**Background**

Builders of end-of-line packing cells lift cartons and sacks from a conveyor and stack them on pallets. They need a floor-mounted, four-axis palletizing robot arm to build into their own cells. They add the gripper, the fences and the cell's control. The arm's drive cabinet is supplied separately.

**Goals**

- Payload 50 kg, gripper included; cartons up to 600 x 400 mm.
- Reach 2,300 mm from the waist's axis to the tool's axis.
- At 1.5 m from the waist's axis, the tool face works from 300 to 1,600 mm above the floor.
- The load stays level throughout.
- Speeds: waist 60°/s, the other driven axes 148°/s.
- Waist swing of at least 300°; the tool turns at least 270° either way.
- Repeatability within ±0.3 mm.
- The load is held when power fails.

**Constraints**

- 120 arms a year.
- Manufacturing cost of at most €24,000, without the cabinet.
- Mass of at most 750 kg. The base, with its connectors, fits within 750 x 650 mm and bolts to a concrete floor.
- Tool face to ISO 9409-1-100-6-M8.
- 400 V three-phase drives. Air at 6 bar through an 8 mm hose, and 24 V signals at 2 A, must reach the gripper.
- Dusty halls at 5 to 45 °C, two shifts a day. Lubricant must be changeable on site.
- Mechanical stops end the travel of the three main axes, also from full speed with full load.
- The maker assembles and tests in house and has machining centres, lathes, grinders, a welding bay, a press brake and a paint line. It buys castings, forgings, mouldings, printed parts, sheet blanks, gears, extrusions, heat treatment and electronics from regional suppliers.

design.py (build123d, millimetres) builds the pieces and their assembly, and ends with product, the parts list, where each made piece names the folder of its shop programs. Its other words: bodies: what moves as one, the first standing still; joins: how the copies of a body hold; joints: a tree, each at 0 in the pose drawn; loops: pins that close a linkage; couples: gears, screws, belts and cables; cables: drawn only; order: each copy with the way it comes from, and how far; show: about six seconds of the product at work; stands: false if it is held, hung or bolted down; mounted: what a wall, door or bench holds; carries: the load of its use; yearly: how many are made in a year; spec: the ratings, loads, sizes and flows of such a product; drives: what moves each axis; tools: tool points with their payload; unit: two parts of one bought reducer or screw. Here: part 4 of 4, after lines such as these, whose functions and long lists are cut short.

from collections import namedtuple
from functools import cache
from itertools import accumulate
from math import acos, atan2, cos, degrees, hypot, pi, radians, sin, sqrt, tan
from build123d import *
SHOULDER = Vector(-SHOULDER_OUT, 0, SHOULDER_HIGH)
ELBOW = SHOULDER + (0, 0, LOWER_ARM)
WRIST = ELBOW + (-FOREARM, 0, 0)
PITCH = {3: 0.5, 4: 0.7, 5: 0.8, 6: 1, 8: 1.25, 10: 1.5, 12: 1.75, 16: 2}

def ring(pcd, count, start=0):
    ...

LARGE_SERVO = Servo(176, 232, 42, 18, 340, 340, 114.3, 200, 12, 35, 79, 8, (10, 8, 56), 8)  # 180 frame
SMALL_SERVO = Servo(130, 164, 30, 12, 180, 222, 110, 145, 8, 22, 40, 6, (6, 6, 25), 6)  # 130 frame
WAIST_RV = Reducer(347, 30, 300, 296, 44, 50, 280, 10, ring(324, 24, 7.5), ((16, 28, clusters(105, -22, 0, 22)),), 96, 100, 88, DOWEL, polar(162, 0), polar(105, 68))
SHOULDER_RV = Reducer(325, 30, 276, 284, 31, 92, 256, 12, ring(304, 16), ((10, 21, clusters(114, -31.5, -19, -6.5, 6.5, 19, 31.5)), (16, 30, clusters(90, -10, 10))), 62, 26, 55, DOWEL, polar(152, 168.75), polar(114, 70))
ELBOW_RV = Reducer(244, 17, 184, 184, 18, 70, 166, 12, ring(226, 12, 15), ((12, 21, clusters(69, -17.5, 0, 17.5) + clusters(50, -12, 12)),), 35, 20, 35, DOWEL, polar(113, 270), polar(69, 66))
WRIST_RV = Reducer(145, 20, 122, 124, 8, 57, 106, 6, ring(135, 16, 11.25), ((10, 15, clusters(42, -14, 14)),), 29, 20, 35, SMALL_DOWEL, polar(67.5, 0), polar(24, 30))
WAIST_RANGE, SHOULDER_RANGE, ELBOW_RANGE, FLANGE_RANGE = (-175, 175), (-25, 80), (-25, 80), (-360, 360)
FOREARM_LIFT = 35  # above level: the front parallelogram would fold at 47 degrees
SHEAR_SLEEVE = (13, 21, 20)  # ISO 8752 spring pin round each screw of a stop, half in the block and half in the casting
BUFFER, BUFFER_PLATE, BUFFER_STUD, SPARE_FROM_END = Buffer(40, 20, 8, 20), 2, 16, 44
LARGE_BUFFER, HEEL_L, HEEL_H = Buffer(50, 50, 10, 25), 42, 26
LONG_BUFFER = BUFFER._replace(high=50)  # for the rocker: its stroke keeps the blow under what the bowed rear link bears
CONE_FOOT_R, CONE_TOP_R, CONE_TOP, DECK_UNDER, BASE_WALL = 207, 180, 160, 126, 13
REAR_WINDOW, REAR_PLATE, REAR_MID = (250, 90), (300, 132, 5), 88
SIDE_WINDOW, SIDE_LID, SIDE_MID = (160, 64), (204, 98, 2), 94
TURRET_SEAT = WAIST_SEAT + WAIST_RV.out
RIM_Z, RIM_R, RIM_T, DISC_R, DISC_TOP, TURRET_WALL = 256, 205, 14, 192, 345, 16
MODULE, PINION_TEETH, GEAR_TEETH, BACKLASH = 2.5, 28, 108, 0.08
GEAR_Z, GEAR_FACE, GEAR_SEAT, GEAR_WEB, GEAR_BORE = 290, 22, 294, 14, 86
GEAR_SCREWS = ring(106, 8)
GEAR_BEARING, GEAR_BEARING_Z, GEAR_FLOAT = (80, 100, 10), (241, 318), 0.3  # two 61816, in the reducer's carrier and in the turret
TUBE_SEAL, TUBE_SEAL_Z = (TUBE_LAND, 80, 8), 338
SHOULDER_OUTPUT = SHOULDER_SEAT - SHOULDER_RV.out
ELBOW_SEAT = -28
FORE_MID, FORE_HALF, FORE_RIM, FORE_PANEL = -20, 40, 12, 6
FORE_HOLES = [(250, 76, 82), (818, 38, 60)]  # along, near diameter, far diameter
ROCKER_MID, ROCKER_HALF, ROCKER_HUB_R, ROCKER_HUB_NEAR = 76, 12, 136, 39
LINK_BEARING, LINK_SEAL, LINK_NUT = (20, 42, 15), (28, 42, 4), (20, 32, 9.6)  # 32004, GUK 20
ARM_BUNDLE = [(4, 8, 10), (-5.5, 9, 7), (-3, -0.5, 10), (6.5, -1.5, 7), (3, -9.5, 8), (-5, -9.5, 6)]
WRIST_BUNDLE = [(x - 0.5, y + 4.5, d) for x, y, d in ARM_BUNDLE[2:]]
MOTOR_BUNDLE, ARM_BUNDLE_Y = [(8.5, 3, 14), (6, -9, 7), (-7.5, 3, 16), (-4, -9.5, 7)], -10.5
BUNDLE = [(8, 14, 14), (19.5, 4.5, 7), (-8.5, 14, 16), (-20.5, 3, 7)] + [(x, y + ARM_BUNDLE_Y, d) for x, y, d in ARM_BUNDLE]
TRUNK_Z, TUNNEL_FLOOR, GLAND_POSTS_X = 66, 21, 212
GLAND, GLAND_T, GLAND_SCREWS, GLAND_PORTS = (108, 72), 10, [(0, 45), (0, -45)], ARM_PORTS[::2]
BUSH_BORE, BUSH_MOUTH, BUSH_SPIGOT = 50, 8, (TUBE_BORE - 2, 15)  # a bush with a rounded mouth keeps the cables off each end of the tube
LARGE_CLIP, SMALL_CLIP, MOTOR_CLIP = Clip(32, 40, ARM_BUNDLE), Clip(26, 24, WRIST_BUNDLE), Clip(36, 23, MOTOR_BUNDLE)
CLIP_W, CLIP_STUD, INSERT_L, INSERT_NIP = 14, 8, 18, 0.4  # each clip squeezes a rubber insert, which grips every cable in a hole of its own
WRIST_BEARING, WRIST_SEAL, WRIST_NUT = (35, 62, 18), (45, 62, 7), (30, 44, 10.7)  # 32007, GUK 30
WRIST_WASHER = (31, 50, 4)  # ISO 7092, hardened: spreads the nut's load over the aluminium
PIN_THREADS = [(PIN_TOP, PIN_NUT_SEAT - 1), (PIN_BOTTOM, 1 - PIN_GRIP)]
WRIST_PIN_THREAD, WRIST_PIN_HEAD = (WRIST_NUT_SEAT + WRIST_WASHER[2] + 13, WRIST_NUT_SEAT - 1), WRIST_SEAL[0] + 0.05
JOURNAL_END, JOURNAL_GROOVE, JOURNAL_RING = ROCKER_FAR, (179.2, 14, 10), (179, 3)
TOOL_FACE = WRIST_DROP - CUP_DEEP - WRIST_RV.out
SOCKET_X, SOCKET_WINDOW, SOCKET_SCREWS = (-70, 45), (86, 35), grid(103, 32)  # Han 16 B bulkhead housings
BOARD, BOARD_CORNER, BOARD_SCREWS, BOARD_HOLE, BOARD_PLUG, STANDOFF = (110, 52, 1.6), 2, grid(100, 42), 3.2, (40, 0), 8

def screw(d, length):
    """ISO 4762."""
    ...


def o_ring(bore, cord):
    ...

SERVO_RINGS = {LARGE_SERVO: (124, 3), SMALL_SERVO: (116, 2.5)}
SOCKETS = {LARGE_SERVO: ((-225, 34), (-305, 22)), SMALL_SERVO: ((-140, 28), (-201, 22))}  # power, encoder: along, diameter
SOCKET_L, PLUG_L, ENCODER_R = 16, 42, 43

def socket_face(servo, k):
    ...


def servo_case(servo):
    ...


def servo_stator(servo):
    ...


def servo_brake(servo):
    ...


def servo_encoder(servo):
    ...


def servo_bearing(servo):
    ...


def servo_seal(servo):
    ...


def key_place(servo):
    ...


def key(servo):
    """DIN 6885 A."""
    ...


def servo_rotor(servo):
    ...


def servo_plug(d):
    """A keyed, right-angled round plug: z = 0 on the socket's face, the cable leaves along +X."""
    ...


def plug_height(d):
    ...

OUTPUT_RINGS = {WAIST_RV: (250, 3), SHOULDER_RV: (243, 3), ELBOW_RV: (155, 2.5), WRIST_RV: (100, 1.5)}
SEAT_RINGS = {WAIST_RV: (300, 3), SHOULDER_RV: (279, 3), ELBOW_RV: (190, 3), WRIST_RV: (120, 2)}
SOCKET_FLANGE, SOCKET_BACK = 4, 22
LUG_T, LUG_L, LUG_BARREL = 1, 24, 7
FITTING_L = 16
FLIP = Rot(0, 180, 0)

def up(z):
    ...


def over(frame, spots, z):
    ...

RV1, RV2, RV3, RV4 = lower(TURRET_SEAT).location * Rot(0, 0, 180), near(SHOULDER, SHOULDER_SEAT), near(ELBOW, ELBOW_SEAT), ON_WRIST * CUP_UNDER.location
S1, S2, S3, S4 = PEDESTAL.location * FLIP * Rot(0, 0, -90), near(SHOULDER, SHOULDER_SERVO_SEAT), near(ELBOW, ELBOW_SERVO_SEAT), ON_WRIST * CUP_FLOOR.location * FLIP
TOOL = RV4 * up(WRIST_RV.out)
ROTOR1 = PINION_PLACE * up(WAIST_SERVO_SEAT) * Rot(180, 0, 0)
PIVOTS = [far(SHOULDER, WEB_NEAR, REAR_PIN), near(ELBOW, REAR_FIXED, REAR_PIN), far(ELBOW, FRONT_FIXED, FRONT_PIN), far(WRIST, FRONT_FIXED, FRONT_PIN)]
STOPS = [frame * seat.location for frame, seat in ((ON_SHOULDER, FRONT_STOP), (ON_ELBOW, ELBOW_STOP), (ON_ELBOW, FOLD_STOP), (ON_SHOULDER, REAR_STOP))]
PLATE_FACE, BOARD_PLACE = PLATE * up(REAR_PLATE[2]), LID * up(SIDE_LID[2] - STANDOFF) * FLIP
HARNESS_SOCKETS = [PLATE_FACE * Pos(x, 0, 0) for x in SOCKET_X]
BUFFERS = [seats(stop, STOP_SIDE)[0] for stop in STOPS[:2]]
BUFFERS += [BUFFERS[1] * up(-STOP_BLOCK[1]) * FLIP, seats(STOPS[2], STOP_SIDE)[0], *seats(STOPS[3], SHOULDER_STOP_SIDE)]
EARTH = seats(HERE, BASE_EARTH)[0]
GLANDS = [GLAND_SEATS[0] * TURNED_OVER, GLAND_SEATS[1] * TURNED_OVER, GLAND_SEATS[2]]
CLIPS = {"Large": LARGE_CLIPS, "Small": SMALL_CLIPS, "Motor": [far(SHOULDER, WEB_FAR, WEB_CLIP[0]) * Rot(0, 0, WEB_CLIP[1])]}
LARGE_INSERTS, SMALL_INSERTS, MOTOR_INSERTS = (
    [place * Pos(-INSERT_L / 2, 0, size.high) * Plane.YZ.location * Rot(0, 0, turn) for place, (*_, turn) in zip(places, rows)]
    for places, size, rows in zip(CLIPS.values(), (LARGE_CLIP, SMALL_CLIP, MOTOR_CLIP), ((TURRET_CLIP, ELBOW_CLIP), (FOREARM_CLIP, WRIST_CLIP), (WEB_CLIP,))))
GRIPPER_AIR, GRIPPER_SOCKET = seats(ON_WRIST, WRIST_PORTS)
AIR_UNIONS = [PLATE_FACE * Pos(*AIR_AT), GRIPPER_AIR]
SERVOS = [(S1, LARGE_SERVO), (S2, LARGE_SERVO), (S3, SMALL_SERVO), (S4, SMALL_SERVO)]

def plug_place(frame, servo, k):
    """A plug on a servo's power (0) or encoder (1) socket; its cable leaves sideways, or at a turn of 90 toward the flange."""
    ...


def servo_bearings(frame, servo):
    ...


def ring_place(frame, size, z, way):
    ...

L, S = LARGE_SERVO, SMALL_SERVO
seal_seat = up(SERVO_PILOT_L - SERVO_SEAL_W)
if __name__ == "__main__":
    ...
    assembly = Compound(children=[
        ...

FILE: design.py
        # Servos of axes 3 and 4
        S3 * servo_case(S),  # Small servo case-1
        S3 * servo_stator(S),  # Small servo stator-1
        S3 * servo_brake(S),  # Small servo brake-1
        S3 * servo_encoder(S),  # Small servo encoder-1
        *[p * servo_bearing(S) for p in servo_bearings(S3, S)],  # Small servo bearing
        S3 * seal_seat * servo_seal(S),  # Small servo seal-1
        S3 * servo_rotor(S),  # Small servo rotor-1
        S4 * servo_case(S),  # Wrist servo case-1
        S4 * servo_stator(S),  # Wrist servo stator-1
        S4 * servo_brake(S),  # Wrist servo brake-1
        S4 * servo_encoder(S),  # Wrist servo encoder-1
        *[p * servo_bearing(S) for p in servo_bearings(S4, S)],  # Wrist servo bearing
        S4 * seal_seat * servo_seal(S),  # Wrist servo seal-1
        S4 * servo_rotor(S),  # Wrist servo rotor-1
        *[p * key_place(S).location * key(S) for p in (S3, S4)],  # Small key
        *[ring_place(p, SERVO_RINGS[S], 0, 1) * o_ring(*SERVO_RINGS[S]) for p in (S3, S4)],  # Small servo O-ring
        *[p * screw(8, 20) for p in over(S3 * FLIP, ring(S.pcd, 4, 45), S.flange_t)],  # Elbow servo screw
        *[p * screw(8, 25) for p in over(S4 * FLIP, ring(S.pcd, 4, 45), S.flange_t)],  # Wrist servo screw
        *[plug_place(frame, L, 0) * servo_plug(SOCKETS[L][0][1]) for frame in (S1, S2)],  # Large power plug
        *[plug_place(frame, S, 0) * servo_plug(SOCKETS[S][0][1]) for frame in (S3, S4)],  # Small power plug
        *[plug_place(frame, servo, 1) * servo_plug(SOCKETS[S][1][1]) for frame, servo in SERVOS],  # Encoder plug
    ])


# ================================================================ The product
def n(name, *numbers):
    """Copies by their numbers."""
    return [f"{name}-{k}" for k in numbers or (1,)]


def span(name, last, first=1):
    return n(name, *range(first, last + 1))


GREEN, BLACK = "#68d02c paint", "#2b2b2d paint"


def made(folder, material, finish, **more):
    return {"folder": folder, "material": material, "finish": finish, **more}


def bought(name, grams, finish="steel", material="steel", threads=()):
    return {"bought": name, "grams": grams, "finish": finish, "material": material, **({"threads": list(threads)} if threads else {})}


def thread(male, d, pitch, start, end):
    return {"male": male, "d": d, "pitch": pitch, "from": list(start), "to": list(end)}


def cap_screw(d, length, finish="blackened steel"):
    return {"bought": f"ISO4762 M{d}x{length}", "finish": finish}


def nbr_ring(size):
    return {"bought": f"ORING {size[0]:g}x{size[1]:g}", "finish": "black rubber", "material": "rubber NBR"}


def wall_piece(name, grams):
    return bought(name, grams, "nickel", "brass", [thread(True, 12, 1.5, (0, 0, 0), (0, 0, -FITTING_L))])


def clip_pieces(name, size, grams, insert_grams):
    stud = thread(True, 8, PITCH[8], (0, 0, 0), (0, 0, -CLIP_STUD))
    return {
        f"{name} harness clip": bought(f"pipe clip with closing screw, {size.bore} bore, on an M8 stud", grams, "blackened steel", threads=[stud]),
        f"{name} clip insert": bought(f"slit multi-hole cable insert, {size.bore} across, {len(size.cables)} holes", insert_grams, "black rubber", "rubber NBR"),
    }


def grommet_piece(hole, grams):
    return bought(f"open cable grommet for a {hole} mm hole", grams, "black rubber", "rubber NBR")


def reducer_pieces(joint, rv, name, kg, gear_grams):
    taps = [thread(False, d, PITCH[d], (x, y, rv.out), (x, y, rv.out - depth)) for d, depth, spots in rv.taps for x, y in spots]
    gear_taps = [thread(False, 6, 1, (x, y, GEAR_SEAT), (x, y, GEAR_SEAT - 14)) for x, y in GEAR_SCREWS] if rv is WAIST_RV else []
    return {
        f"{joint} reducer case": bought(name, round(280 * kg), GREEN), f"{joint} carrier": bought(name, round(370 * kg), threads=taps),
        f"{joint} main bearing": bought(name, round(25 * kg)), f"{joint} cycloid disc": bought(name, round(105 * kg)),
        f"{joint} crankshaft": bought(name, round(25 * kg)), f"{joint} input gear": bought(name, gear_grams, threads=gear_taps),
        f"{joint} case O-ring": nbr_ring(SEAT_RINGS[rv]), f"{joint} output O-ring": nbr_ring(OUTPUT_RINGS[rv]),
    }


def servo_pieces(size, servo, name, kg):
    sockets = [thread(True, d, 1.5, (socket_face(servo, k), 0, z), (socket_face(servo, k) - 11, 0, z)) for k, (z, d) in enumerate(SOCKETS[servo])]
    tap = thread(False, servo.end_tap, PITCH[servo.end_tap], (0, 0, servo.shaft_l), (0, 0, servo.shaft_l - 2.5 * servo.end_tap))
    return {
        f"{size} servo case": bought(name, round(210 * kg), BLACK, "aluminium", sockets), f"{size} servo stator": bought(name, round(390 * kg), "copper"),
        f"{size} servo brake": bought(name, round(90 * kg), "blackened steel"), f"{size} servo encoder": bought(name, round(10 * kg), "black plastic"),
        f"{size} servo bearing": bought(name, round(10 * kg)), f"{size} servo rotor": bought(name, round(280 * kg), threads=[tap]),
        f"{size} servo seal": bought(name, 10, "black rubber", "rubber NBR"),
    }


def servo_fittings(size, servo):
    return {
        f"{size} key": bought("parallel key DIN 6885 A {}x{}x{}".format(*servo.key), round(7e-3 * servo.key[0] * servo.key[1] * servo.key[2])),
        f"{size} servo O-ring": nbr_ring(SERVO_RINGS[servo]),
    }


def plug_piece(name, d, grams):
    return bought(name, grams, BLACK, "aluminium", [thread(False, d, 1.5, (0, 0, 0), (0, 0, -9))])


def locknut_piece(name, size, pitch, grams):
    return bought(name, grams, threads=[thread(False, size[0], pitch, (0, 0, 0), (0, 0, size[2]))])

def buffer_pieces(piece, size, pad_grams, plate_grams):
    name = f"polyurethane buffer {size.d}x{size.high}, 92 Shore A, bonded to a steel plate with an M{size.thread} stud"
    stud = thread(True, size.thread, PITCH[size.thread], (0, 0, 0), (0, 0, -BUFFER_STUD))
    return {piece: bought(name, pad_grams, GREEN, "TPU"), f"{piece} plate": bought(name, plate_grams, GREEN, threads=[stud])}


IRON = "ductile iron"
PIECES = {
    "Base": made("base", "cast iron", GREEN),
    "Turret": made("turret", "cast iron", GREEN),
    "Anchor bracket": made("anchor_bracket", "cast iron", GREEN),
    "Lower arm": made("lower_arm", IRON, GREEN),
    "Forearm": made("forearm", IRON, GREEN),
    "Rocker": made("rocker", IRON, GREEN),
    "Rear link": made("rear_link", IRON, GREEN),
    "Front link": made("front_link", IRON, GREEN),
    "Wrist housing": made("wrist_housing", "aluminium A356", GREEN),
    "Rocker journal": made("rocker_journal", "steel C45", "blackened steel"),
    "Tool flange": made("tool_flange", "steel C45", "blackened steel"),
    "Cable tube": made("cable_tube", "structural steel S355", "blackened steel"),
    "Cable bush": made("cable_bush", "PA12", GREEN),
    "Centre gear": made("centre_gear", "alloy steel 42CrMo4", "steel"),
    "Waist pinion": made("waist_pinion", "alloy steel 42CrMo4", "steel"),
    "Link pin": made("link_pin", "alloy steel 42CrMo4", "steel", threads=[thread(True, LINK_NUT[0], 1, (0, 0, a), (0, 0, b)) for a, b in PIN_THREADS]),
    "Wrist pin": made("wrist_pin", "alloy steel 42CrMo4", "steel", threads=[thread(True, WRIST_NUT[0], 1.5, *((0, 0, z) for z in WRIST_PIN_THREAD))]),
    "Wrist spacer": made("wrist_spacer", "alloy steel 42CrMo4", "steel"),
    "Wrist sleeve": made("wrist_sleeve", "alloy steel 42CrMo4", "steel"),
    "Front cap": made("front_cap", "aluminium 6061-T6", BLACK),
    "Rear cap": made("rear_cap", "aluminium 6061-T6", BLACK),
    "Wrist cap": made("wrist_cap", "aluminium 6061-T6", BLACK),
    "Stop block": made("stop_block", "alloy steel 42CrMo4", GREEN),
    "Shoulder stop": made("shoulder_stop", "alloy steel 42CrMo4", GREEN),
    "Waist stop": made("waist_stop", "structural steel S355", GREEN),
    "Inner clamp ring": made("inner_clamp_ring", "mild steel S235", "blackened steel"),
    "Outer clamp ring": made("outer_clamp_ring", "mild steel S235", "blackened steel"),
    "Pinion washer": made("pinion_washer", "structural steel S355", "blackened steel"),
    "Connector plate": made("connector_plate", "mild steel S235", GREEN),
    "Battery lid": made("battery_lid", "mild steel S235", GREEN),
    "Connector gasket": made("connector_gasket", "foam", "black rubber"),
    "Battery gasket": made("battery_gasket", "foam", "black rubber"),
    "Battery board": made("battery_board", "FR4", "green plastic"),
    **reducer_pieces("Waist", WAIST_RV, "hollow cycloidal reducer RV-200C, ratio 34.86, 1960 N m", 56, 1900),
    **reducer_pieces("Shoulder", SHOULDER_RV, "cycloidal reducer RV-320E, ratio 129, 3136 N m", 44, 900),
    **reducer_pieces("Elbow", ELBOW_RV, "cycloidal reducer RV-110E, ratio 161, 1078 N m", 17.4, 240),
    **reducer_pieces("Wrist", WRIST_RV, "cycloidal reducer RV-20E, ratio 121, 167 N m", 4.8, 180),
    **servo_pieces("Large", LARGE_SERVO, "AC servo motor, 180 frame, 400 V 7.5 kW, 35 N m, 3500 rpm at most, with 24 V brake of 72 N m, shaft oil seal, absolute encoder and PTC thermal protector", 33),
    **servo_pieces("Small", SMALL_SERVO, "AC servo motor, 130 frame, 400 V 3 kW, 9.6 N m, 4500 rpm at most, with 24 V brake of 19.6 N m, shaft oil seal, absolute encoder and PTC thermal protector", 11),
    **servo_pieces("Wrist", SMALL_SERVO, "AC servo motor, 130 frame, 400 V 1 kW, 4 N m, 3000 rpm at most, with 24 V brake of 5 N m, shaft oil seal, absolute encoder and PTC thermal protector", 8),
    **servo_fittings("Large", LARGE_SERVO), **servo_fittings("Small", SMALL_SERVO),
    "Large power plug": plug_piece("keyed angled plug, size 22, 6 poles, 46 A", SOCKETS[LARGE_SERVO][0][1], 150),
    "Small power plug": plug_piece("keyed angled plug, size 18, 6 poles, 23 A", SOCKETS[SMALL_SERVO][0][1], 100),
    "Encoder plug": plug_piece("keyed angled plug, size 14, 10 poles", SOCKETS[SMALL_SERVO][1][1], 55),
    "Harness socket": bought("keyed bulkhead socket Han 16 B with modular insert, 500 V, 40 A continuous", 260, "grey paint", "aluminium"),
    "Air union": wall_piece("screw-in bulkhead union M12x1.5 for 8 mm hose", 28), "Gripper socket": wall_piece("keyed screw-in socket M12x1.5, 8 poles, 24 V 2 A", 25),
    "Cable gland": bought("split multi-hole cable gland, flanged, 10 inserts", 65, GREEN, "PA6"),
    **clip_pieces("Large", LARGE_CLIP, 62, 11), **clip_pieces("Small", SMALL_CLIP, 45, 8), **clip_pieces("Motor", MOTOR_CLIP, 48, 13),
    "Large grommet": grommet_piece(FORE_HOLES[0][2], 18), "Small grommet": grommet_piece(FORE_HOLES[1][2], 13),
    "Earth lug": bought("crimped ring terminal M6 for 6 mm2, toothed", 3, "nickel", "copper"),
    "Link bearing cone": bought("tapered roller bearing 32004", 65), "Link bearing cup": bought("tapered roller bearing 32004", 35),
    "Wrist bearing cone": bought("tapered roller bearing 32007", 150), "Wrist bearing cup": bought("tapered roller bearing 32007", 75),
    "Rocker bearing inner ring": bought("ball bearing 61838-2RS/C2", 1400), "Rocker bearing outer ring": bought("ball bearing 61838-2RS/C2", 1000),
    "Gear bearing inner ring": bought("ball bearing 61816", 85), "Gear bearing outer ring": bought("ball bearing 61816", 65),
    "Pinion bearing inner ring": bought("ball bearing 61911", 105), "Pinion bearing outer ring": bought("ball bearing 61911", 80),
    "Link seal": bought("shaft seal {}x{}x{}".format(*LINK_SEAL), 5, "black rubber", "rubber NBR"),
    "Wrist seal": bought("shaft seal {}x{}x{}".format(*WRIST_SEAL), 16, "black rubber", "rubber NBR"),
    "Tube seal": bought("shaft seal {}x{}x{}".format(*TUBE_SEAL), 25, "black rubber", "rubber NBR"),
    "Link locknut": locknut_piece("self-locking locknut GUK 20, M20x1", LINK_NUT, 1, 28), "Wrist locknut": locknut_piece("self-locking locknut GUK 30, M30x1.5", WRIST_NUT, 1.5, 58),
    "Wrist washer": bought("hardened washer ISO 7092, size 30, 300 HV, {}x{}x{}".format(*WRIST_WASHER), 38),
    **buffer_pieces("Buffer", BUFFER, 27, 26), **buffer_pieces("Long buffer", LONG_BUFFER, 72, 26), **buffer_pieces("Large buffer", LARGE_BUFFER, 113, 41),
    "Shear sleeve": bought("slotted spring pin, heavy duty, ISO 8752 {1}x{2}".format(*SHEAR_SLEEVE), 32, "blackened steel"),
    "Grease plug": bought("screw plug DIN 906 M10x1", 4, "blackened steel", threads=[thread(True, 10, 1, (0, 0, 0), (0, 0, -8))]),
    "Journal O-ring": nbr_ring(JOURNAL_RING),
    "Reducer dowel": made("reducer_dowel", "alloy steel 42CrMo4", "steel"), "Wrist dowel": made("wrist_dowel", "alloy steel 42CrMo4", "steel"),
    "Bracket dowel": {"bought": "ISO2338 8x40"}, "Bracket diamond pin": made("bracket_diamond_pin", "alloy steel 42CrMo4", "steel"),
    "Stand-off": {"bought": f"STANDOFF M3x{STANDOFF}"},
    # All screws are class 12.9 and set with threadlocker; the names can't say so
    # Each reducer's output face is fitted with flange sealant round its screw holes, on a land of 4 mm at least to the planet gears' pockets
    "Waist stop screw": cap_screw(12, 80, GREEN), "Waist stop foot screw": cap_screw(12, 65, GREEN), "Bush screw": cap_screw(5, 16, GREEN),
    "Plate screw": cap_screw(5, 16), "Socket screw": cap_screw(4, 10), "Earth screw": cap_screw(6, 10, "zinc steel"),
    "Lid screw": cap_screw(5, 10), "Board screw": cap_screw(3, 6), "Waist case screw": cap_screw(10, 50, GREEN), "Waist carrier screw": cap_screw(16, 55),
    "Gear screw": cap_screw(6, 25), "Pinion screw": cap_screw(8, 25), "Shoulder gear screw": cap_screw(8, 25), "Small gear screw": cap_screw(6, 20),
    "Shoulder case screw": cap_screw(12, 50, GREEN), "Shoulder outer screw": cap_screw(10, 70, GREEN), "Shoulder inner screw": cap_screw(16, 80, GREEN),
    "Bracket screw": cap_screw(12, 50), "Stop screw": cap_screw(12, 80), "Elbow case screw": cap_screw(12, 35, GREEN), "Elbow output screw": cap_screw(12, 50, GREEN),
    "Journal screw": cap_screw(8, 20), "Ring screw": cap_screw(5, 16), "Link cap screw": cap_screw(4, 12), "Wrist cap screw": cap_screw(4, 12),
    "Gland screw": cap_screw(5, 16, GREEN), "Wrist case screw": cap_screw(6, 40, GREEN), "Flange screw": cap_screw(10, 25),
    "Large servo screw": cap_screw(12, 35), "Elbow servo screw": cap_screw(8, 20), "Wrist servo screw": cap_screw(8, 25),
}


def reducer_inside(joint):
    """What turns with a reducer's carrier."""
    return n(f"{joint} carrier") + span(f"{joint} main bearing", 2) + span(f"{joint} cycloid disc", 2) + span(f"{joint} crankshaft", 3)


# For each axis: its servo's name and number, those of its key, O-ring and power plug, and its screws
SERVO_COPIES = {
    1: ("Large", 1, "Large", 1, span("Large servo screw", 4)), 2: ("Large", 2, "Large", 2, span("Large servo screw", 8, 5)),
    3: ("Small", 1, "Small", 1, span("Elbow servo screw", 4)), 4: ("Wrist", 1, "Small", 2, span("Wrist servo screw", 4)),
}


def servo_part(axis, part):
    name, k, *_ = SERVO_COPIES[axis]
    return n(f"{name} servo {part}", *((2 * k - 1, 2 * k) if part == "bearing" else (k,)))


def servo_fitting(axis, part):
    _, _, size, k, _ = SERVO_COPIES[axis]
    return n(f"{size} {part}", k)


def servo_fixed(axis):
    return [copy for part in ("case", "stator", "brake", "encoder", "bearing", "seal") for copy in servo_part(axis, part)]


def servo_turning(axis):
    return servo_part(axis, "rotor") + servo_fitting(axis, "key")


def servo_plugs(axis):
    return servo_fitting(axis, "power plug") + n("Encoder plug", axis)


def servo_mounted(axis):
    return servo_fixed(axis) + servo_fitting(axis, "servo O-ring") + SERVO_COPIES[axis][-1] + servo_plugs(axis)


def gland_screws(k):
    return n("Gland screw", 2 * k - 1, 2 * k)


def link_cap(k):
    return n("Rear cap", k) if k <= 4 else n("Front cap", k - 4)


def cap_screws_of(k):
    return span("Link cap screw", 4 * k, 4 * k - 3)


def pin_side(k):
    return n("Link pin", k) + n("Link bearing cone", 2 * k - 1, 2 * k) + n("Link locknut", 2 * k - 1, 2 * k) + link_cap(2 * k - 1) + cap_screws_of(2 * k - 1)


def eye_side(k):
    return n("Link bearing cup", 2 * k - 1, 2 * k) + n("Link seal", k) + link_cap(2 * k) + cap_screws_of(2 * k)


def buffer_set(k):
    name, number = {4: ("Long buffer", 1), 5: ("Large buffer", 1)}.get(k, ("Buffer", k))
    return n(f"{name} plate", number) + n(name, number)


def gear_bearing(k):
    return n("Gear bearing inner ring", k) + n("Gear bearing outer ring", k)


# For each stop: its block and the numbers of its buffers
STOP_COPIES = {1: (n("Stop block"), [1]), 2: (n("Stop block", 2), [2, 3]), 3: (n("Stop block", 3), [4]), 4: (n("Shoulder stop"), [5])}


def stop_set(k):
    block, buffers = STOP_COPIES[k]
    return block + n("Stop screw", 2 * k - 1, 2 * k) + n("Shear sleeve", 2 * k - 1, 2 * k) + [copy for b in buffers for copy in buffer_set(b)]


def clip_set(size, k=1):
    return n(f"{size} harness clip", k) + n(f"{size} clip insert", k)


GROMMETS, BRACKET_PINS = n("Large grommet") + n("Small grommet"), n("Bracket dowel") + n("Bracket diamond pin")
BODIES = {
    "base": n("Base"),
    "turret": n("Turret") + n("Waist reducer case") + n("Waist case O-ring") + span("Waist case screw", 24) + n("Reducer dowel", 1, 3) + n("Gear bearing outer ring", 2) + n("Pinion bearing outer ring") + n("Tube seal") + n("Grease plug", 2, 3, 4, 7)
    + servo_mounted(1) + servo_mounted(2) + n("Shoulder reducer case") + n("Shoulder case O-ring") + span("Shoulder case screw", 16)
    + n("Anchor bracket") + span("Bracket screw", 4) + BRACKET_PINS + pin_side(1) + stop_set(1) + stop_set(4) + n("Cable bush", 2) + n("Bush screw", 3, 4) + clip_set("Large") + clip_set("Motor"),
    "waist gear": n("Waist input gear") + n("Centre gear") + span("Gear screw", 8) + span("Gear bearing inner ring", 2),
    "waist rotor": servo_turning(1) + n("Waist pinion") + n("Pinion bearing inner ring") + n("Pinion washer") + n("Pinion screw"),
    "shoulder rotor": servo_turning(2) + n("Shoulder input gear") + n("Shoulder gear screw"),
    "lower arm": n("Lower arm") + reducer_inside("Shoulder") + n("Shoulder output O-ring") + span("Shoulder outer screw", 18) + span("Shoulder inner screw", 6)
    + reducer_inside("Elbow") + n("Elbow output O-ring") + span("Elbow output screw", 15) + n("Reducer dowel", 4, 6) + n("Grease plug", 5, 6) + n("Cable gland", 2, 3) + gland_screws(2) + gland_screws(3),
    "forearm": n("Forearm") + n("Elbow reducer case") + n("Elbow case O-ring") + span("Elbow case screw", 12) + n("Rocker journal") + n("Journal O-ring") + span("Journal screw", 12)
    + servo_mounted(3) + span("Rocker bearing inner ring", 2) + n("Inner clamp ring") + span("Ring screw", 8) + span("Wrist bearing cup", 2) + span("Wrist seal", 2)
    + n("Reducer dowel", 5) + stop_set(2) + stop_set(3) + n("Grease plug", 8) + clip_set("Large", 2) + clip_set("Small") + GROMMETS,
    "elbow rotor": servo_turning(3) + n("Elbow input gear") + n("Small gear screw"),
    "rocker": n("Rocker") + span("Rocker bearing outer ring", 2) + n("Outer clamp ring") + span("Ring screw", 16, 9) + pin_side(2) + pin_side(3),
    "rear link": n("Rear link") + eye_side(1) + eye_side(2),
    "front link": n("Front link") + eye_side(3) + eye_side(4),
    "wrist": n("Wrist housing") + n("Wrist pin") + n("Wrist spacer") + n("Wrist sleeve") + span("Wrist bearing cone", 2) + n("Wrist washer") + n("Wrist locknut") + span("Wrist cap", 2) + span("Wrist cap screw", 16) + pin_side(4)
    + n("Wrist reducer case") + n("Wrist case O-ring") + span("Wrist case screw", 16) + n("Wrist dowel") + servo_mounted(4) + n("Air union", 2) + n("Gripper socket") + n("Grease plug", 9) + clip_set("Small", 2),
    "wrist rotor": servo_turning(4) + n("Wrist input gear") + n("Small gear screw", 2),
    "flange": n("Tool flange") + reducer_inside("Wrist") + n("Wrist output O-ring") + span("Flange screw", 6) + n("Wrist dowel", 2) + n("Grease plug", 10),
}
PIN_HOLDERS = ["Anchor bracket-1", "Rocker-1", "Rocker-1", "Wrist housing-1"]
PIN_LINKS = ["Rear link-1", "Rear link-1", "Front link-1", "Front link-1"]
PRESSED = [
    ("Cable tube-1", "Base-1"), ("Tube seal-1", "Turret-1"), ("Wrist pin-1", "Wrist housing-1"), ("Pinion bearing inner ring-1", "Waist pinion-1"),
    *[(part, "Waist input gear-1") for part in span("Gear bearing inner ring", 2)],
    *[(part, "Rocker journal-1") for part in span("Rocker bearing inner ring", 2)],
    *[(part, "Turret-1") for part in BRACKET_PINS + n("Shear sleeve", 1, 2, 7, 8)],
    *[(part, "Forearm-1") for part in span("Shear sleeve", 6, 3)], *[(part, "Base-1") for part in span("Shear sleeve", 10, 9)],
    *zip(span("Reducer dowel", 6) + span("Wrist dowel", 2), ["Turret-1", "Base-1", "Turret-1", "Lower arm-1", "Forearm-1", "Lower arm-1", "Wrist housing-1", "Tool flange-1"]),
    *[(part, "Battery lid-1") for part in span("Stand-off", 4)],
    *[(part, "Forearm-1") for part in span("Wrist bearing cup", 2) + span("Wrist seal", 2)],
    *zip(span("Link pin", 4), PIN_HOLDERS),
    *[(part, link) for k, link in enumerate(PIN_LINKS, 1) for part in n("Link bearing cup", 2 * k - 1, 2 * k) + n("Link seal", k)],
]

X, Y, Z = Vector(1, 0, 0), Vector(0, 1, 0), Vector(0, 0, 1)


def hinge(name, on, moves, at, axis, **more):
    return {"name": name, "type": "hinge", "on": on, "moves": moves, "at": list(at), "axis": list(axis), **more}


def put(copies, way=None, travel=0):
    return {"put": copies, **({"from": list(way), "travel": travel} if way is not None else {})}


def group(name, *steps):
    return {"group": name, "steps": list(steps)}


def along(place):
    return Plane(place).z_dir


def servo_with_gear(axis, rotor, gear, holders):
    """A servo on the bench: its key, O-ring and input gear go on first."""
    way = along(rotor)
    return group(
        f"servo {axis}", put(servo_fixed(axis) + servo_part(axis, "rotor")), put(servo_fitting(axis, "key"), Plane(rotor).x_dir, 15), put(servo_fitting(axis, "servo O-ring"), way, 90),
        *[put([part], way, 200) for part in (gear, *holders)])


def servo_fitted(axis, travel):
    back = -along(SERVOS[axis - 1][0])
    return [put([f"@servo {axis}"], back, travel), put(SERVO_COPIES[axis][-1], back, 380)]


def pin_fitted(k):
    way = along(PIVOTS[k - 1])
    return [put(n("Link pin", k), way, 60), put(n("Link locknut", 2 * k - 1), -way, 40), put(link_cap(2 * k - 1), -way, 20), put(cap_screws_of(2 * k - 1), -way, 20)]


def eye_filled(k):
    way = along(PIVOTS[k - 1])
    return [put(n("Link bearing cup", 2 * k - 1) + n("Link bearing cone", 2 * k - 1), -way, 30), put(n("Link seal", k), -way, 15), put(n("Link bearing cup", 2 * k) + n("Link bearing cone", 2 * k), way, 30)]


def eye_closed(k):
    way = along(PIVOTS[k - 1])
    return [put(n("Link locknut", 2 * k), way, 20), put(link_cap(2 * k), way, 20), put(cap_screws_of(2 * k), way, 20)]


def stop_fitted(k):
    block, buffers = STOP_COPIES[k]
    way, padded = along(STOPS[k - 1]), [put(buffer_set(b), along(BUFFERS[b - 1]), 20) for b in buffers]
    return [group(f"stop {k}", put(block), *padded), put(n("Shear sleeve", 2 * k - 1, 2 * k), way, 20), put([f"@stop {k}"], way, 100), put(n("Stop screw", 2 * k - 1, 2 * k), way, 110)]


def clip_fitted(size, k=1):
    clip_copy, insert = clip_set(size, k)
    place = CLIPS[size][k - 1]
    return [put([clip_copy], along(place), 20), put([insert], Plane(place).x_dir, 20)]


def reducer_ready(joint, frame):
    way = along(frame)
    return [put(n(f"{joint} reducer case") + reducer_inside(joint)), put(n(f"{joint} case O-ring"), -way, 130), put(n(f"{joint} output O-ring"), way, 20)]


ORDER = [
    put(n("Base")), put(n("Cable tube"), Z, 60), put(n("Reducer dowel", 2), Z, 20), put(n("Cable bush"), -Z, 150), put(span("Bush screw", 2), -Z, 150),
    {"put": n("Cable gland"), "path": [[62, 0, 0], [0, 0, 20], [120, 0, 0]]}, put(gland_screws(1), X, 170), put(n("Earth lug"), X, 100), put(n("Earth screw"), X, 100),
    group("centre gear", put(n("Waist input gear")), put(gear_bearing(1), -Z, 20), put(n("Centre gear"), Z, 60), put(span("Gear screw", 8), Z, 50), put(gear_bearing(2), Z, 20)),
    group("waist reducer", *reducer_ready("Waist", RV1), put(["@centre gear"], Z, 40)),
    group("turret", put(n("Turret")), put(n("Tube seal"), -Z, 150), put(n("Reducer dowel"), -Z, 20), put(["@waist reducer"], -Z, 150), put(span("Waist case screw", 24), -Z, 70)),
    put(["@turret"], Z, 220), put(span("Waist carrier screw", 9), -Z, 200),
    {"put": n("Cable bush", 2), "path": [[0, 0, 18], [0, -90, 0]]}, put(span("Bush screw", 4, 3), Z, 25), *clip_fitted("Motor"),
    group("pinion", put(n("Waist pinion")), put(n("Pinion bearing inner ring") + n("Pinion bearing outer ring"), Z, 140)),
    servo_with_gear(1, ROTOR1, "@pinion", ["Pinion washer-1", "Pinion screw-1"]), *servo_fitted(1, 600),
    group("shoulder reducer", *reducer_ready("Shoulder", RV2)), put(n("Reducer dowel", 3), -Y, 60), put(["@shoulder reducer"], -Y, 120), put(span("Shoulder case screw", 16), -Y, 120),
    servo_with_gear(2, S2, "Shoulder input gear-1", ["Shoulder gear screw-1"]), *servo_fitted(2, 350),
    *stop_fitted(1), *stop_fitted(4), *clip_fitted("Large"),
    group("lower arm", put(n("Lower arm")), put(n("Reducer dowel", 4, 6), Y, 50), put(n("Cable gland", 2, 3), Y, 20), put(gland_screws(2) + gland_screws(3), Y, 25)),
    put(["@lower arm"], -Y, 100), put(span("Shoulder outer screw", 18) + span("Shoulder inner screw", 6), -Y, 240),
    group("elbow reducer", *reducer_ready("Elbow", RV3)),
    group("journal", put(n("Rocker journal")), put(n("Journal O-ring"), -Y, 30)),
    group("forearm", put(n("Forearm")), put(n("Reducer dowel", 5), -Y, 50), put(["@elbow reducer"], -Y, 80), put(span("Elbow case screw", 12), -Y, 90), put(["@journal"], Y, 40), put(span("Journal screw", 12), Y, 90),
          *stop_fitted(2), *stop_fitted(3), put(GROMMETS, Y, 20), *clip_fitted("Large", 2), *clip_fitted("Small"), put(n("Grease plug", 8), X, 20), put(n("Wrist sleeve"), Y, 65),
          *[step for k, way in ((1, -Y), (2, Y)) for step in (put(n("Wrist bearing cup", k) + n("Wrist bearing cone", k), way, 35), put(n("Wrist seal", k), way, 15))], put(n("Wrist spacer"), Y, 15)),
    put(["@forearm"], Y, 220), put(span("Elbow output screw", 15), -Y, 200),
    group("rocker", put(n("Rocker")), *[put(n("Rocker bearing inner ring", k) + n("Rocker bearing outer ring", k), Y, 60) for k in (1, 2)], put(n("Outer clamp ring"), Y, 15), put(span("Ring screw", 16, 9), Y, 25), *pin_fitted(2), *pin_fitted(3)),
    put(["@rocker"], Y, 120), put(n("Inner clamp ring"), Y, 15), put(span("Ring screw", 8), Y, 25),
    servo_with_gear(3, S3, "Elbow input gear-1", ["Small gear screw-1"]), *servo_fitted(3, 220),
    group("rear link", put(n("Rear link")), *eye_filled(1), *eye_filled(2)), put(["@rear link"], -Y, 80), *eye_closed(2),
    group("bracket", put(n("Anchor bracket")), *pin_fitted(1)), put(BRACKET_PINS, -Y, 60), put(["@bracket"], -Y, 350), put(span("Bracket screw", 4), -Y, 70), *eye_closed(1),
    group("wrist reducer", *reducer_ready("Wrist", RV4)),
    servo_with_gear(4, S4, "Wrist input gear-1", ["Small gear screw-2"]),
    group("tool flange", put(n("Tool flange")), put(n("Wrist dowel", 2), Z, 15)),
    group("wrist", put(n("Wrist housing")), put(n("Wrist dowel"), -Z, 15), put(["@wrist reducer"], -Z, 30), put(span("Wrist case screw", 16), -Z, 70), put(["@tool flange"], -Z, 20), put(span("Flange screw", 6) + n("Grease plug", 10), -Z, 40),
          {"put": ["@servo 4"], "path": [[0, 0, 96], [0, -45, 0], [0, 0, 300]]}, put(span("Wrist servo screw", 4), Z, 420), *pin_fitted(4),
          put(n("Air union", 2) + n("Gripper socket") + n("Grease plug", 9), Y, 30), *clip_fitted("Small", 2)),
    put(["@wrist"], -X, 150), put(n("Wrist pin"), -Y, 220), put(n("Wrist washer"), Y, 50), put(n("Wrist locknut"), Y, 50),
    put(n("Wrist cap", 1), -Y, 20), put(span("Wrist cap screw", 8), -Y, 20), put(n("Wrist cap", 2), Y, 20), put(span("Wrist cap screw", 16, 9), Y, 20),
    group("front link", put(n("Front link")), *eye_filled(3), *eye_filled(4)), put(["@front link"], Y, 80), *eye_closed(3), *eye_closed(4),
    put(span("Shear sleeve", 10, 9), Z, 20), put(n("Waist stop"), Z, 100), put(n("Waist stop screw") + n("Waist stop foot screw"), Z, 110),
    put(n("Grease plug", 1, 5, 6), -Y, 160), put(n("Grease plug", 2, 3, 4), Z, 20), put(n("Grease plug", 7), Y, 20),
    *[put(servo_plugs(axis), Plane(frame).x_dir, 25) for axis, (frame, _) in enumerate(SERVOS, 1)],
    group("battery lid", put(n("Battery lid")), put(span("Stand-off", 4), Y, 15), put(n("Battery board"), -Y, 15), put(span("Board screw", 4), -Y, 15)),
    put(n("Battery gasket"), Y, 40), put(["@battery lid"], Y, 50), put(span("Lid screw", 4), Y, 30),
    group("connector plate", put(n("Connector plate")), put(span("Harness socket", 2), X, 40), put(span("Socket screw", 8), X, 40), put(n("Air union"), X, 40)),
    put(n("Connector gasket"), X, 20), put(["@connector plate"], X, 50), put(span("Plate screw", 6), X, 30),
]


def way(body, bend, *corners):
    """Stations (body, point, direction) along straight runs that bends of that radius join."""
    points = [Vector(c) for c in corners]
    runs = [(b - a).normalized() for a, b in zip(points, points[1:])]
    bends = [(body, p + run * (s * bend * tan(radians(a.get_angle(b)) / 2)), run) for p, a, b in zip(points[1:], runs, runs[1:]) for s, run in ((-1, a), (1, b))]
    return [(body, points[0], runs[0]), *bends, (body, points[-1], runs[-1])]


def strand(stations, offset, twist=0):
    """One cable of a bundle, which keeps its place beside the others through every bend, while the bundle turns evenly about itself by twist."""
    offset, last, out = Vector(offset), stations[0][2], []
    lengths = [0, *accumulate((b[1] - a[1]).length for a, b in zip(stations, stations[1:]))]
    for (body, point, run), length in zip(stations, lengths):
        if last.cross(run).length > 1e-6:
            offset = offset.rotate(Axis((0, 0, 0), last.cross(run)), last.get_angle(run))
        out.append((body, point + offset.rotate(Axis((0, 0, 0), run), twist * length / lengths[-1]), last := run))
    return out


def spot_on(place, x=0, y=0, z=0):
    return (place * Pos(x, y, z)).position


def through(holder, *alongs):
    """Points on the line through a gland or a clip's insert, from the face at which the harness enters it."""
    return [spot_on(holder, z=z) for z in alongs]


def laid(stations, start, end, spot):
    """One cable from holder to holder; it has the same spot in both."""
    start, end = Plane(start), Plane(end)
    twist = (strand(stations, start.x_dir)[-1][1] - stations[-1][1]).get_signed_angle(end.x_dir, end.z_dir)
    return strand(stations, start.x_dir * spot[0] + start.y_dir * spot[1], twist)


def into_plug(body, bend, axis, k, *corners):
    """The last run of a cable, straight into a servo's power (0) or encoder (1) plug."""
    frame, servo = SERVOS[axis - 1]
    mouth = Plane(plug_place(frame, servo, k) * Pos(PLUG_L, 0, plug_height(SOCKETS[servo][k][1])))
    return way(body, bend, *corners, mouth.origin + mouth.x_dir * (bend + 8), mouth.origin)


def from_socket(k, across, up=0):
    return [("base", spot_on(HARNESS_SOCKETS[k], across, up, -SOCKET_BACK), -X)]


def fitting_end(body, place, heading):
    return [(body, spot_on(place, z=-FITTING_L), heading)]


def cable(d, *ways, finish="black rubber"):
    return {"d": d, "finish": finish, "through": [[body, [round(v, 2) for v in point], [round(v, 3) for v in run]] for stations in ways for body, point, run in stations]}


# The ways of the harness. A gland or clip grips it on both sides of each joint, with a loop between
# It hangs loose and greased from the turret's two clips, down through the tube to one bend in the base. Over 0.5 m of that stands upright,
# so axis 1 twists it by 340 degrees a metre at most; its cables are rated for 360 either way, and the bend gives the 4 mm by which the outer ones are drawn in
BUSH_TOP = DISC_TOP + GLAND_T
TRUNK = way("base", 58, spot_on(GLANDS[0]), (0, 0, TRUNK_Z), (0, 0, DECK_UNDER + BUSH_SPIGOT[1])) + [("turret", Vector(0, 0, BUSH_TOP), Z)]
OVER_THE_TUBE, INTO_THE_ARM, OUT_OF_THE_ARM = (place * Pos(0, ARM_BUNDLE_Y) for place in (up(BUSH_TOP), *GLANDS[1:]))
UP_THE_TURRET = way("turret", 90, *through(OVER_THE_TUBE, 0, 30), (-23, -58, 458), (-25, -57, 510), (-10, -50, 575), *through(LARGE_INSERTS[0], -40, 0))
# The shoulder's loop bows out over the housing, and still has slack when it lies behind the turret's two lugs at full reach
SHOULDER_LOOP = (
    way("turret", 46, *through(LARGE_INSERTS[0], INSERT_L, 52), (-5, -62, 760))
    + way("lower arm", 46, (52, -57, 838), (76, -56, 893), (14, -52, 998), (-70, -46, 952), *through(INTO_THE_ARM, -52, 0)))
THROUGH_THE_ARM = way("lower arm", 43, *through(INTO_THE_ARM, GLAND_T, 73), *through(OUT_OF_THE_ARM, -63, 0))
ELBOW_LOOP = (
    way("lower arm", 43, *through(OUT_OF_THE_ARM, GLAND_T, 46), (-62, 30, 1150), (12, 44, 1210), (0, 44, 1256))
    + way("forearm", 43, (-8, 44, 1282), (-18, 44, 1313), (-245, 44, 1313), *through(LARGE_INSERTS[1], -36, 0)))
PAST_THE_ELBOW = LARGE_INSERTS[1] * Pos(ARM_BUNDLE[2][0] - WRIST_BUNDLE[0][0], ARM_BUNDLE[2][1] - WRIST_BUNDLE[0][1])  # the middle of the four that go on
ALONG_THE_FOREARM = way("forearm", 39, *through(PAST_THE_ELBOW, INSERT_L, 71), (-452, -30, 1478), (-964, -22, 1470), *through(SMALL_INSERTS[0], -29, 0))
WRIST_LOOP = (
    way("forearm", 39, *through(SMALL_INSERTS[0], INSERT_L, 61), (-1103, 38, 1420))
    + way("wrist", 39, (-1101, 38, 1385), (-1100, 38, 1335), *through(SMALL_INSERTS[1], -87, 0)))
# Each: its way, and the holders at its ends
ARM_RUNS = [(UP_THE_TURRET, OVER_THE_TUBE, LARGE_INSERTS[0]), (SHOULDER_LOOP, LARGE_INSERTS[0], INTO_THE_ARM), (THROUGH_THE_ARM, INTO_THE_ARM, OUT_OF_THE_ARM), (ELBOW_LOOP, OUT_OF_THE_ARM, LARGE_INSERTS[1])]
WRIST_RUNS = [(ALONG_THE_FOREARM, PAST_THE_ELBOW, SMALL_INSERTS[0]), (WRIST_LOOP, *SMALL_INSERTS)]


def up_the_trunk(k, socket):
    x, y, _ = BUNDLE[k]
    return socket + strand(TRUNK, (0, y, x))


def leaving(insert, spot, beyond):
    """Where one cable leaves a clip, and a point so far straight on."""
    return through(insert * Pos(*spot[:2]), INSERT_L, INSERT_L + beyond)


def to_turret(k, socket, beyond, *corners):
    """Cable k of the bundle, through the clip on the web to a servo of the turret."""
    (x, y, d), entry = BUNDLE[k], spot_on(MOTOR_INSERTS[0], *MOTOR_BUNDLE[k][:2])
    rise = way("turret", 90, (x, y, BUSH_TOP), (x, y, BUSH_TOP + 32), (entry.X, entry.Y, 462), entry)
    return cable(d, up_the_trunk(k, socket), rise[1:], into_plug("turret", 3.2 * d, k // 2 + 1, k % 2, *leaving(MOTOR_INSERTS[0], MOTOR_BUNDLE[k], beyond), *corners))


def up_the_arm(k, socket):
    """Cable k as far as the forearm's first clip."""
    return up_the_trunk(k, socket)[:-1] + [station for run in ARM_RUNS for station in laid(*run, ARM_BUNDLE[k - 4])]


def to_elbow(k, socket, beyond, across):
    d = BUNDLE[k][2]
    clip_end, turn = leaving(LARGE_INSERTS[1], ARM_BUNDLE[k - 4], beyond)
    return cable(d, up_the_arm(k, socket), into_plug("forearm", 3.2 * d, 3, k % 2, clip_end, turn, (turn.X, across, turn.Z), (-290, across, 1388)))


def to_wrist(k, socket, end, **more):
    spot, d = WRIST_BUNDLE[k - 6], BUNDLE[k][2]
    return cable(d, up_the_arm(k, socket), *[laid(*run, spot) for run in WRIST_RUNS], end(3.2 * d, *leaving(SMALL_INSERTS[1], spot, 2.4 * d)), **more)


def wrist_plug(k, *corners):
    return lambda bend, *start: into_plug("wrist", bend, 4, k, *start, *corners)


def wrist_fitting(place):
    return lambda bend, *start: way("wrist", bend, *start, spot_on(place, z=-FITTING_L - 1.5 * bend), spot_on(place, z=-FITTING_L))


# The controller stands in its own cabinet, and its leads plug into the two harness sockets. Its two-channel stop circuit (pendant button, fence gate)
# takes the torque off all four servo drives and opens the brakes' contactor. Its breakers and the drives' current limits guard every lead.
# Each drive's peak limit holds its joint to the reducer's peak torque, and its I2t guard holds the lasting current to what the lead bears in the bundle at 45 C.
#   400 V from the drive of axis 1, 13 A lasting, 25 A peak: power socket, 14 mm cable of 4 x 4 mm2 (90 C cores, 20 A in the bundle), large power plug
#   400 V from the drive of axis 2, 19 A lasting, 41 A peak: power socket, 16 mm cable of 4 x 6 mm2 (90 C cores, 26 A in the bundle), large power plug
#   400 V from the drive of axis 3, 8 A, limited to 17 A, and from that of axis 4, 2.5 A, limited to 2.7 A: power socket, 10 mm cables of 4 x 1 mm2, small power plugs
#   24 V from each drive's brake output, 1.2 A: a screened pair in that axis's power cable
#   5 V from each drive's encoder input, 0.2 A: signal socket, 7 mm cables with the data pair, the winding's thermistor and the back-up pair
#   3.6 V from the battery board's lithium cell, 0.2 mA: 4 mm cable to the signal socket, where it joins the four back-up pairs
#   24 V from the cabinet's I/O board, 2 A: signal socket, 6 mm cable, gripper socket (valves and switches)
#   Earth: power socket, 6 mm lead, the lug on the base's own earth screw; and a core in each power cable, to that servo's case and so to its link
#   Air at 6 bar: 8 mm hose from union to union
#   From the wrist's union and the gripper socket, a coiled 8 mm hose and a coiled cable go on to the gripper; they are packed with the arm and aren't drawn
CABLES = [
    to_turret(0, from_socket(0, 12, 9), 50),
    to_turret(1, from_socket(1, -27, 12), 90),
    to_turret(2, from_socket(0, 27, -9), 70, (-58, 116, 748), (-44, 195, 600)),
    to_turret(3, from_socket(1, 30, -12), 42, (-20, 50, 722), (-68, 96, 745), (-64, 160, 660), (-62, 230, 498)),
    to_elbow(4, from_socket(0, 6, -12), 36, 152),
    to_elbow(5, from_socket(1, 12, 12), 56, 213),
    to_wrist(6, from_socket(0, -27, 12), wrist_plug(0)),
    to_wrist(7, from_socket(1, 9, -12), wrist_plug(1, (-1290, 50, 1490))),
    to_wrist(8, fitting_end("base", AIR_UNIONS[0], -X), wrist_fitting(GRIPPER_AIR), finish="blue rubber"),
    to_wrist(9, from_socket(1, -9, 6), wrist_fitting(GRIPPER_SOCKET)),
    cable(4, way("base", 30, spot_on(BOARD_PLACE, *BOARD_PLUG, BOARD[2] + 7), (BOARD_PLUG[0], 190, SIDE_MID), (BOARD_PLUG[0] + 30, 135, 104), (160, 62, 104), (240, 70, REAR_MID), from_socket(1, 30)[0][1])),
    cable(6, way("base", 20, *[spot_on(EARTH, x, 0, LUG_BARREL / 2 - 0.5) for x in (LUG_L, 62)], (281, -20, 122), (305, SOCKET_X[0], 100), from_socket(0, 0, 12)[0][1]), finish="yellow rubber"),
]

WAIST_RATIO, SHOULDER_RATIO, ELBOW_RATIO, WRIST_RATIO = 34.86, 129, 161, 121

product = {
    "name": "Four-axis palletizing robot",
    "yearly": 120,
    "pieces": PIECES,
    "bodies": BODIES,
    "joins": [[a, b, "press"] for a, b in PRESSED] + [[part, "Forearm-1", "snap"] for part in GROMMETS] + [[*buffer_set(k), "glue"] for k in range(1, len(BUFFERS) + 1)]
    + [[*clip_set(size, k), "clamp"] for size, places in CLIPS.items() for k in range(1, len(places) + 1)],

    "joints": [
        hinge("waist", "base", "turret", (0, 0, TURRET_SEAT), Z, range=list(WAIST_RANGE)),
        hinge("shoulder", "turret", "lower arm", SHOULDER + Y * SHOULDER_OUTPUT, -Y, range=list(SHOULDER_RANGE)),
        # The forearm's stop on the rocker leaves the elbow its whole lift only once the shoulder leans forward; the controller keeps the wrist off the floor
        hinge("elbow", "lower arm", "forearm", ELBOW + Y * ELBOW_SEAT, Y, range=list(ELBOW_RANGE), after={"shoulder": ELBOW_RANGE[1] - FOREARM_LIFT}),
        hinge("rocker", "forearm", "rocker", ELBOW + Y * ROCKER_MID, Y),
        hinge("rear link", "turret", "rear link", PIVOTS[0].position, Y),
        hinge("front link", "rocker", "front link", PIVOTS[2].position, Y),
        hinge("wrist pivot", "forearm", "wrist", WRIST + Y * FORE_MID, Y),
        hinge("flange", "wrist", "flange", TOOL.position, Z, range=list(FLANGE_RANGE)),
        hinge("waist gear", "turret", "waist gear", (0, 0, GEAR_BEARING_Z[1]), Z),
        hinge("waist rotor", "turret", "waist rotor", S1.position, Z),
        hinge("shoulder rotor", "turret", "shoulder rotor", S2.position, -Y),
        hinge("elbow rotor", "forearm", "elbow rotor", S3.position, Y),
        hinge("wrist rotor", "wrist", "wrist rotor", S4.position, Z),
    ],
    "loops": [
        {"between": ["rear link", "rocker"], "at": list(PIVOTS[1].position), "axis": list(Y)},
        {"between": ["front link", "wrist"], "at": list(PIVOTS[3].position), "axis": list(Y)},
    ],
    "couples": [
        {"follows": "waist gear", "drive": "waist", "ratio": WAIST_RATIO, "between": ["Waist input gear-1", "Waist carrier-1"], "unit": True},
        {"follows": "waist rotor", "drive": "waist gear", "ratio": -GEAR_TEETH / PINION_TEETH, "between": ["Waist pinion-1", "Centre gear-1"]},
        {"follows": "shoulder rotor", "drive": "shoulder", "ratio": SHOULDER_RATIO, "between": ["Shoulder input gear-1", "Shoulder carrier-1"], "unit": True},
        {"follows": "elbow rotor", "drive": "elbow", "ratio": -ELBOW_RATIO, "between": ["Elbow input gear-1", "Elbow carrier-1"], "unit": True},
        {"follows": "wrist rotor", "drive": "flange", "ratio": WRIST_RATIO, "between": ["Wrist input gear-1", "Wrist carrier-1"], "unit": True},
    ],
    # Each is rated as its reducer, which bears less than its servo gives through the ratio at 80%
    "drives": [
        {"joint": "waist", "by": ["Large servo stator-1", "Large servo rotor-1"], "rated": 1960, "peak": 4900, "speed": 60, "brake": True},
        {"joint": "shoulder", "by": ["Large servo stator-2", "Large servo rotor-2"], "rated": 3136, "peak": 7840, "speed": 148, "brake": True},
        {"joint": "elbow", "by": ["Small servo stator-1", "Small servo rotor-1"], "rated": 1078, "peak": 2695, "speed": 148, "brake": True},
        {"joint": "flange", "by": ["Wrist servo stator-1", "Wrist servo rotor-1"], "rated": 167, "peak": 412, "speed": 148, "brake": True},
    ],
    "tools": [{"on": "Tool flange-1", "at": list(spot_on(TOOL, z=TOOL_FACE)), "payload_kg": 50}],
    "carries": [{"on": ["Tool flange-1"], "newtons": 490}],
    "cables": CABLES,
    "order": ORDER,
    "show": [
        {"move": {"shoulder": 35, "elbow": -10}, "seconds": 1},
        {"move": {"shoulder": 5, "elbow": 10}, "seconds": 0.8},
        {"move": {"waist": 90, "flange": 90}, "seconds": 1.5},
        {"move": {"shoulder": 62, "elbow": 45, "flange": 180}, "seconds": 1},
        {"move": {"shoulder": 10, "elbow": 15}, "seconds": 0.8},
        {"move": {"waist": 0, "shoulder": 0, "elbow": 0, "flange": 0}, "seconds": 1.5},
    ],
    "stands": False,
    "mounted": ["Base-1"],
    "spec": {"grams": 660000, "volts": 400, "mates": [["Tool flange-1", "PCD 100"]]},
}
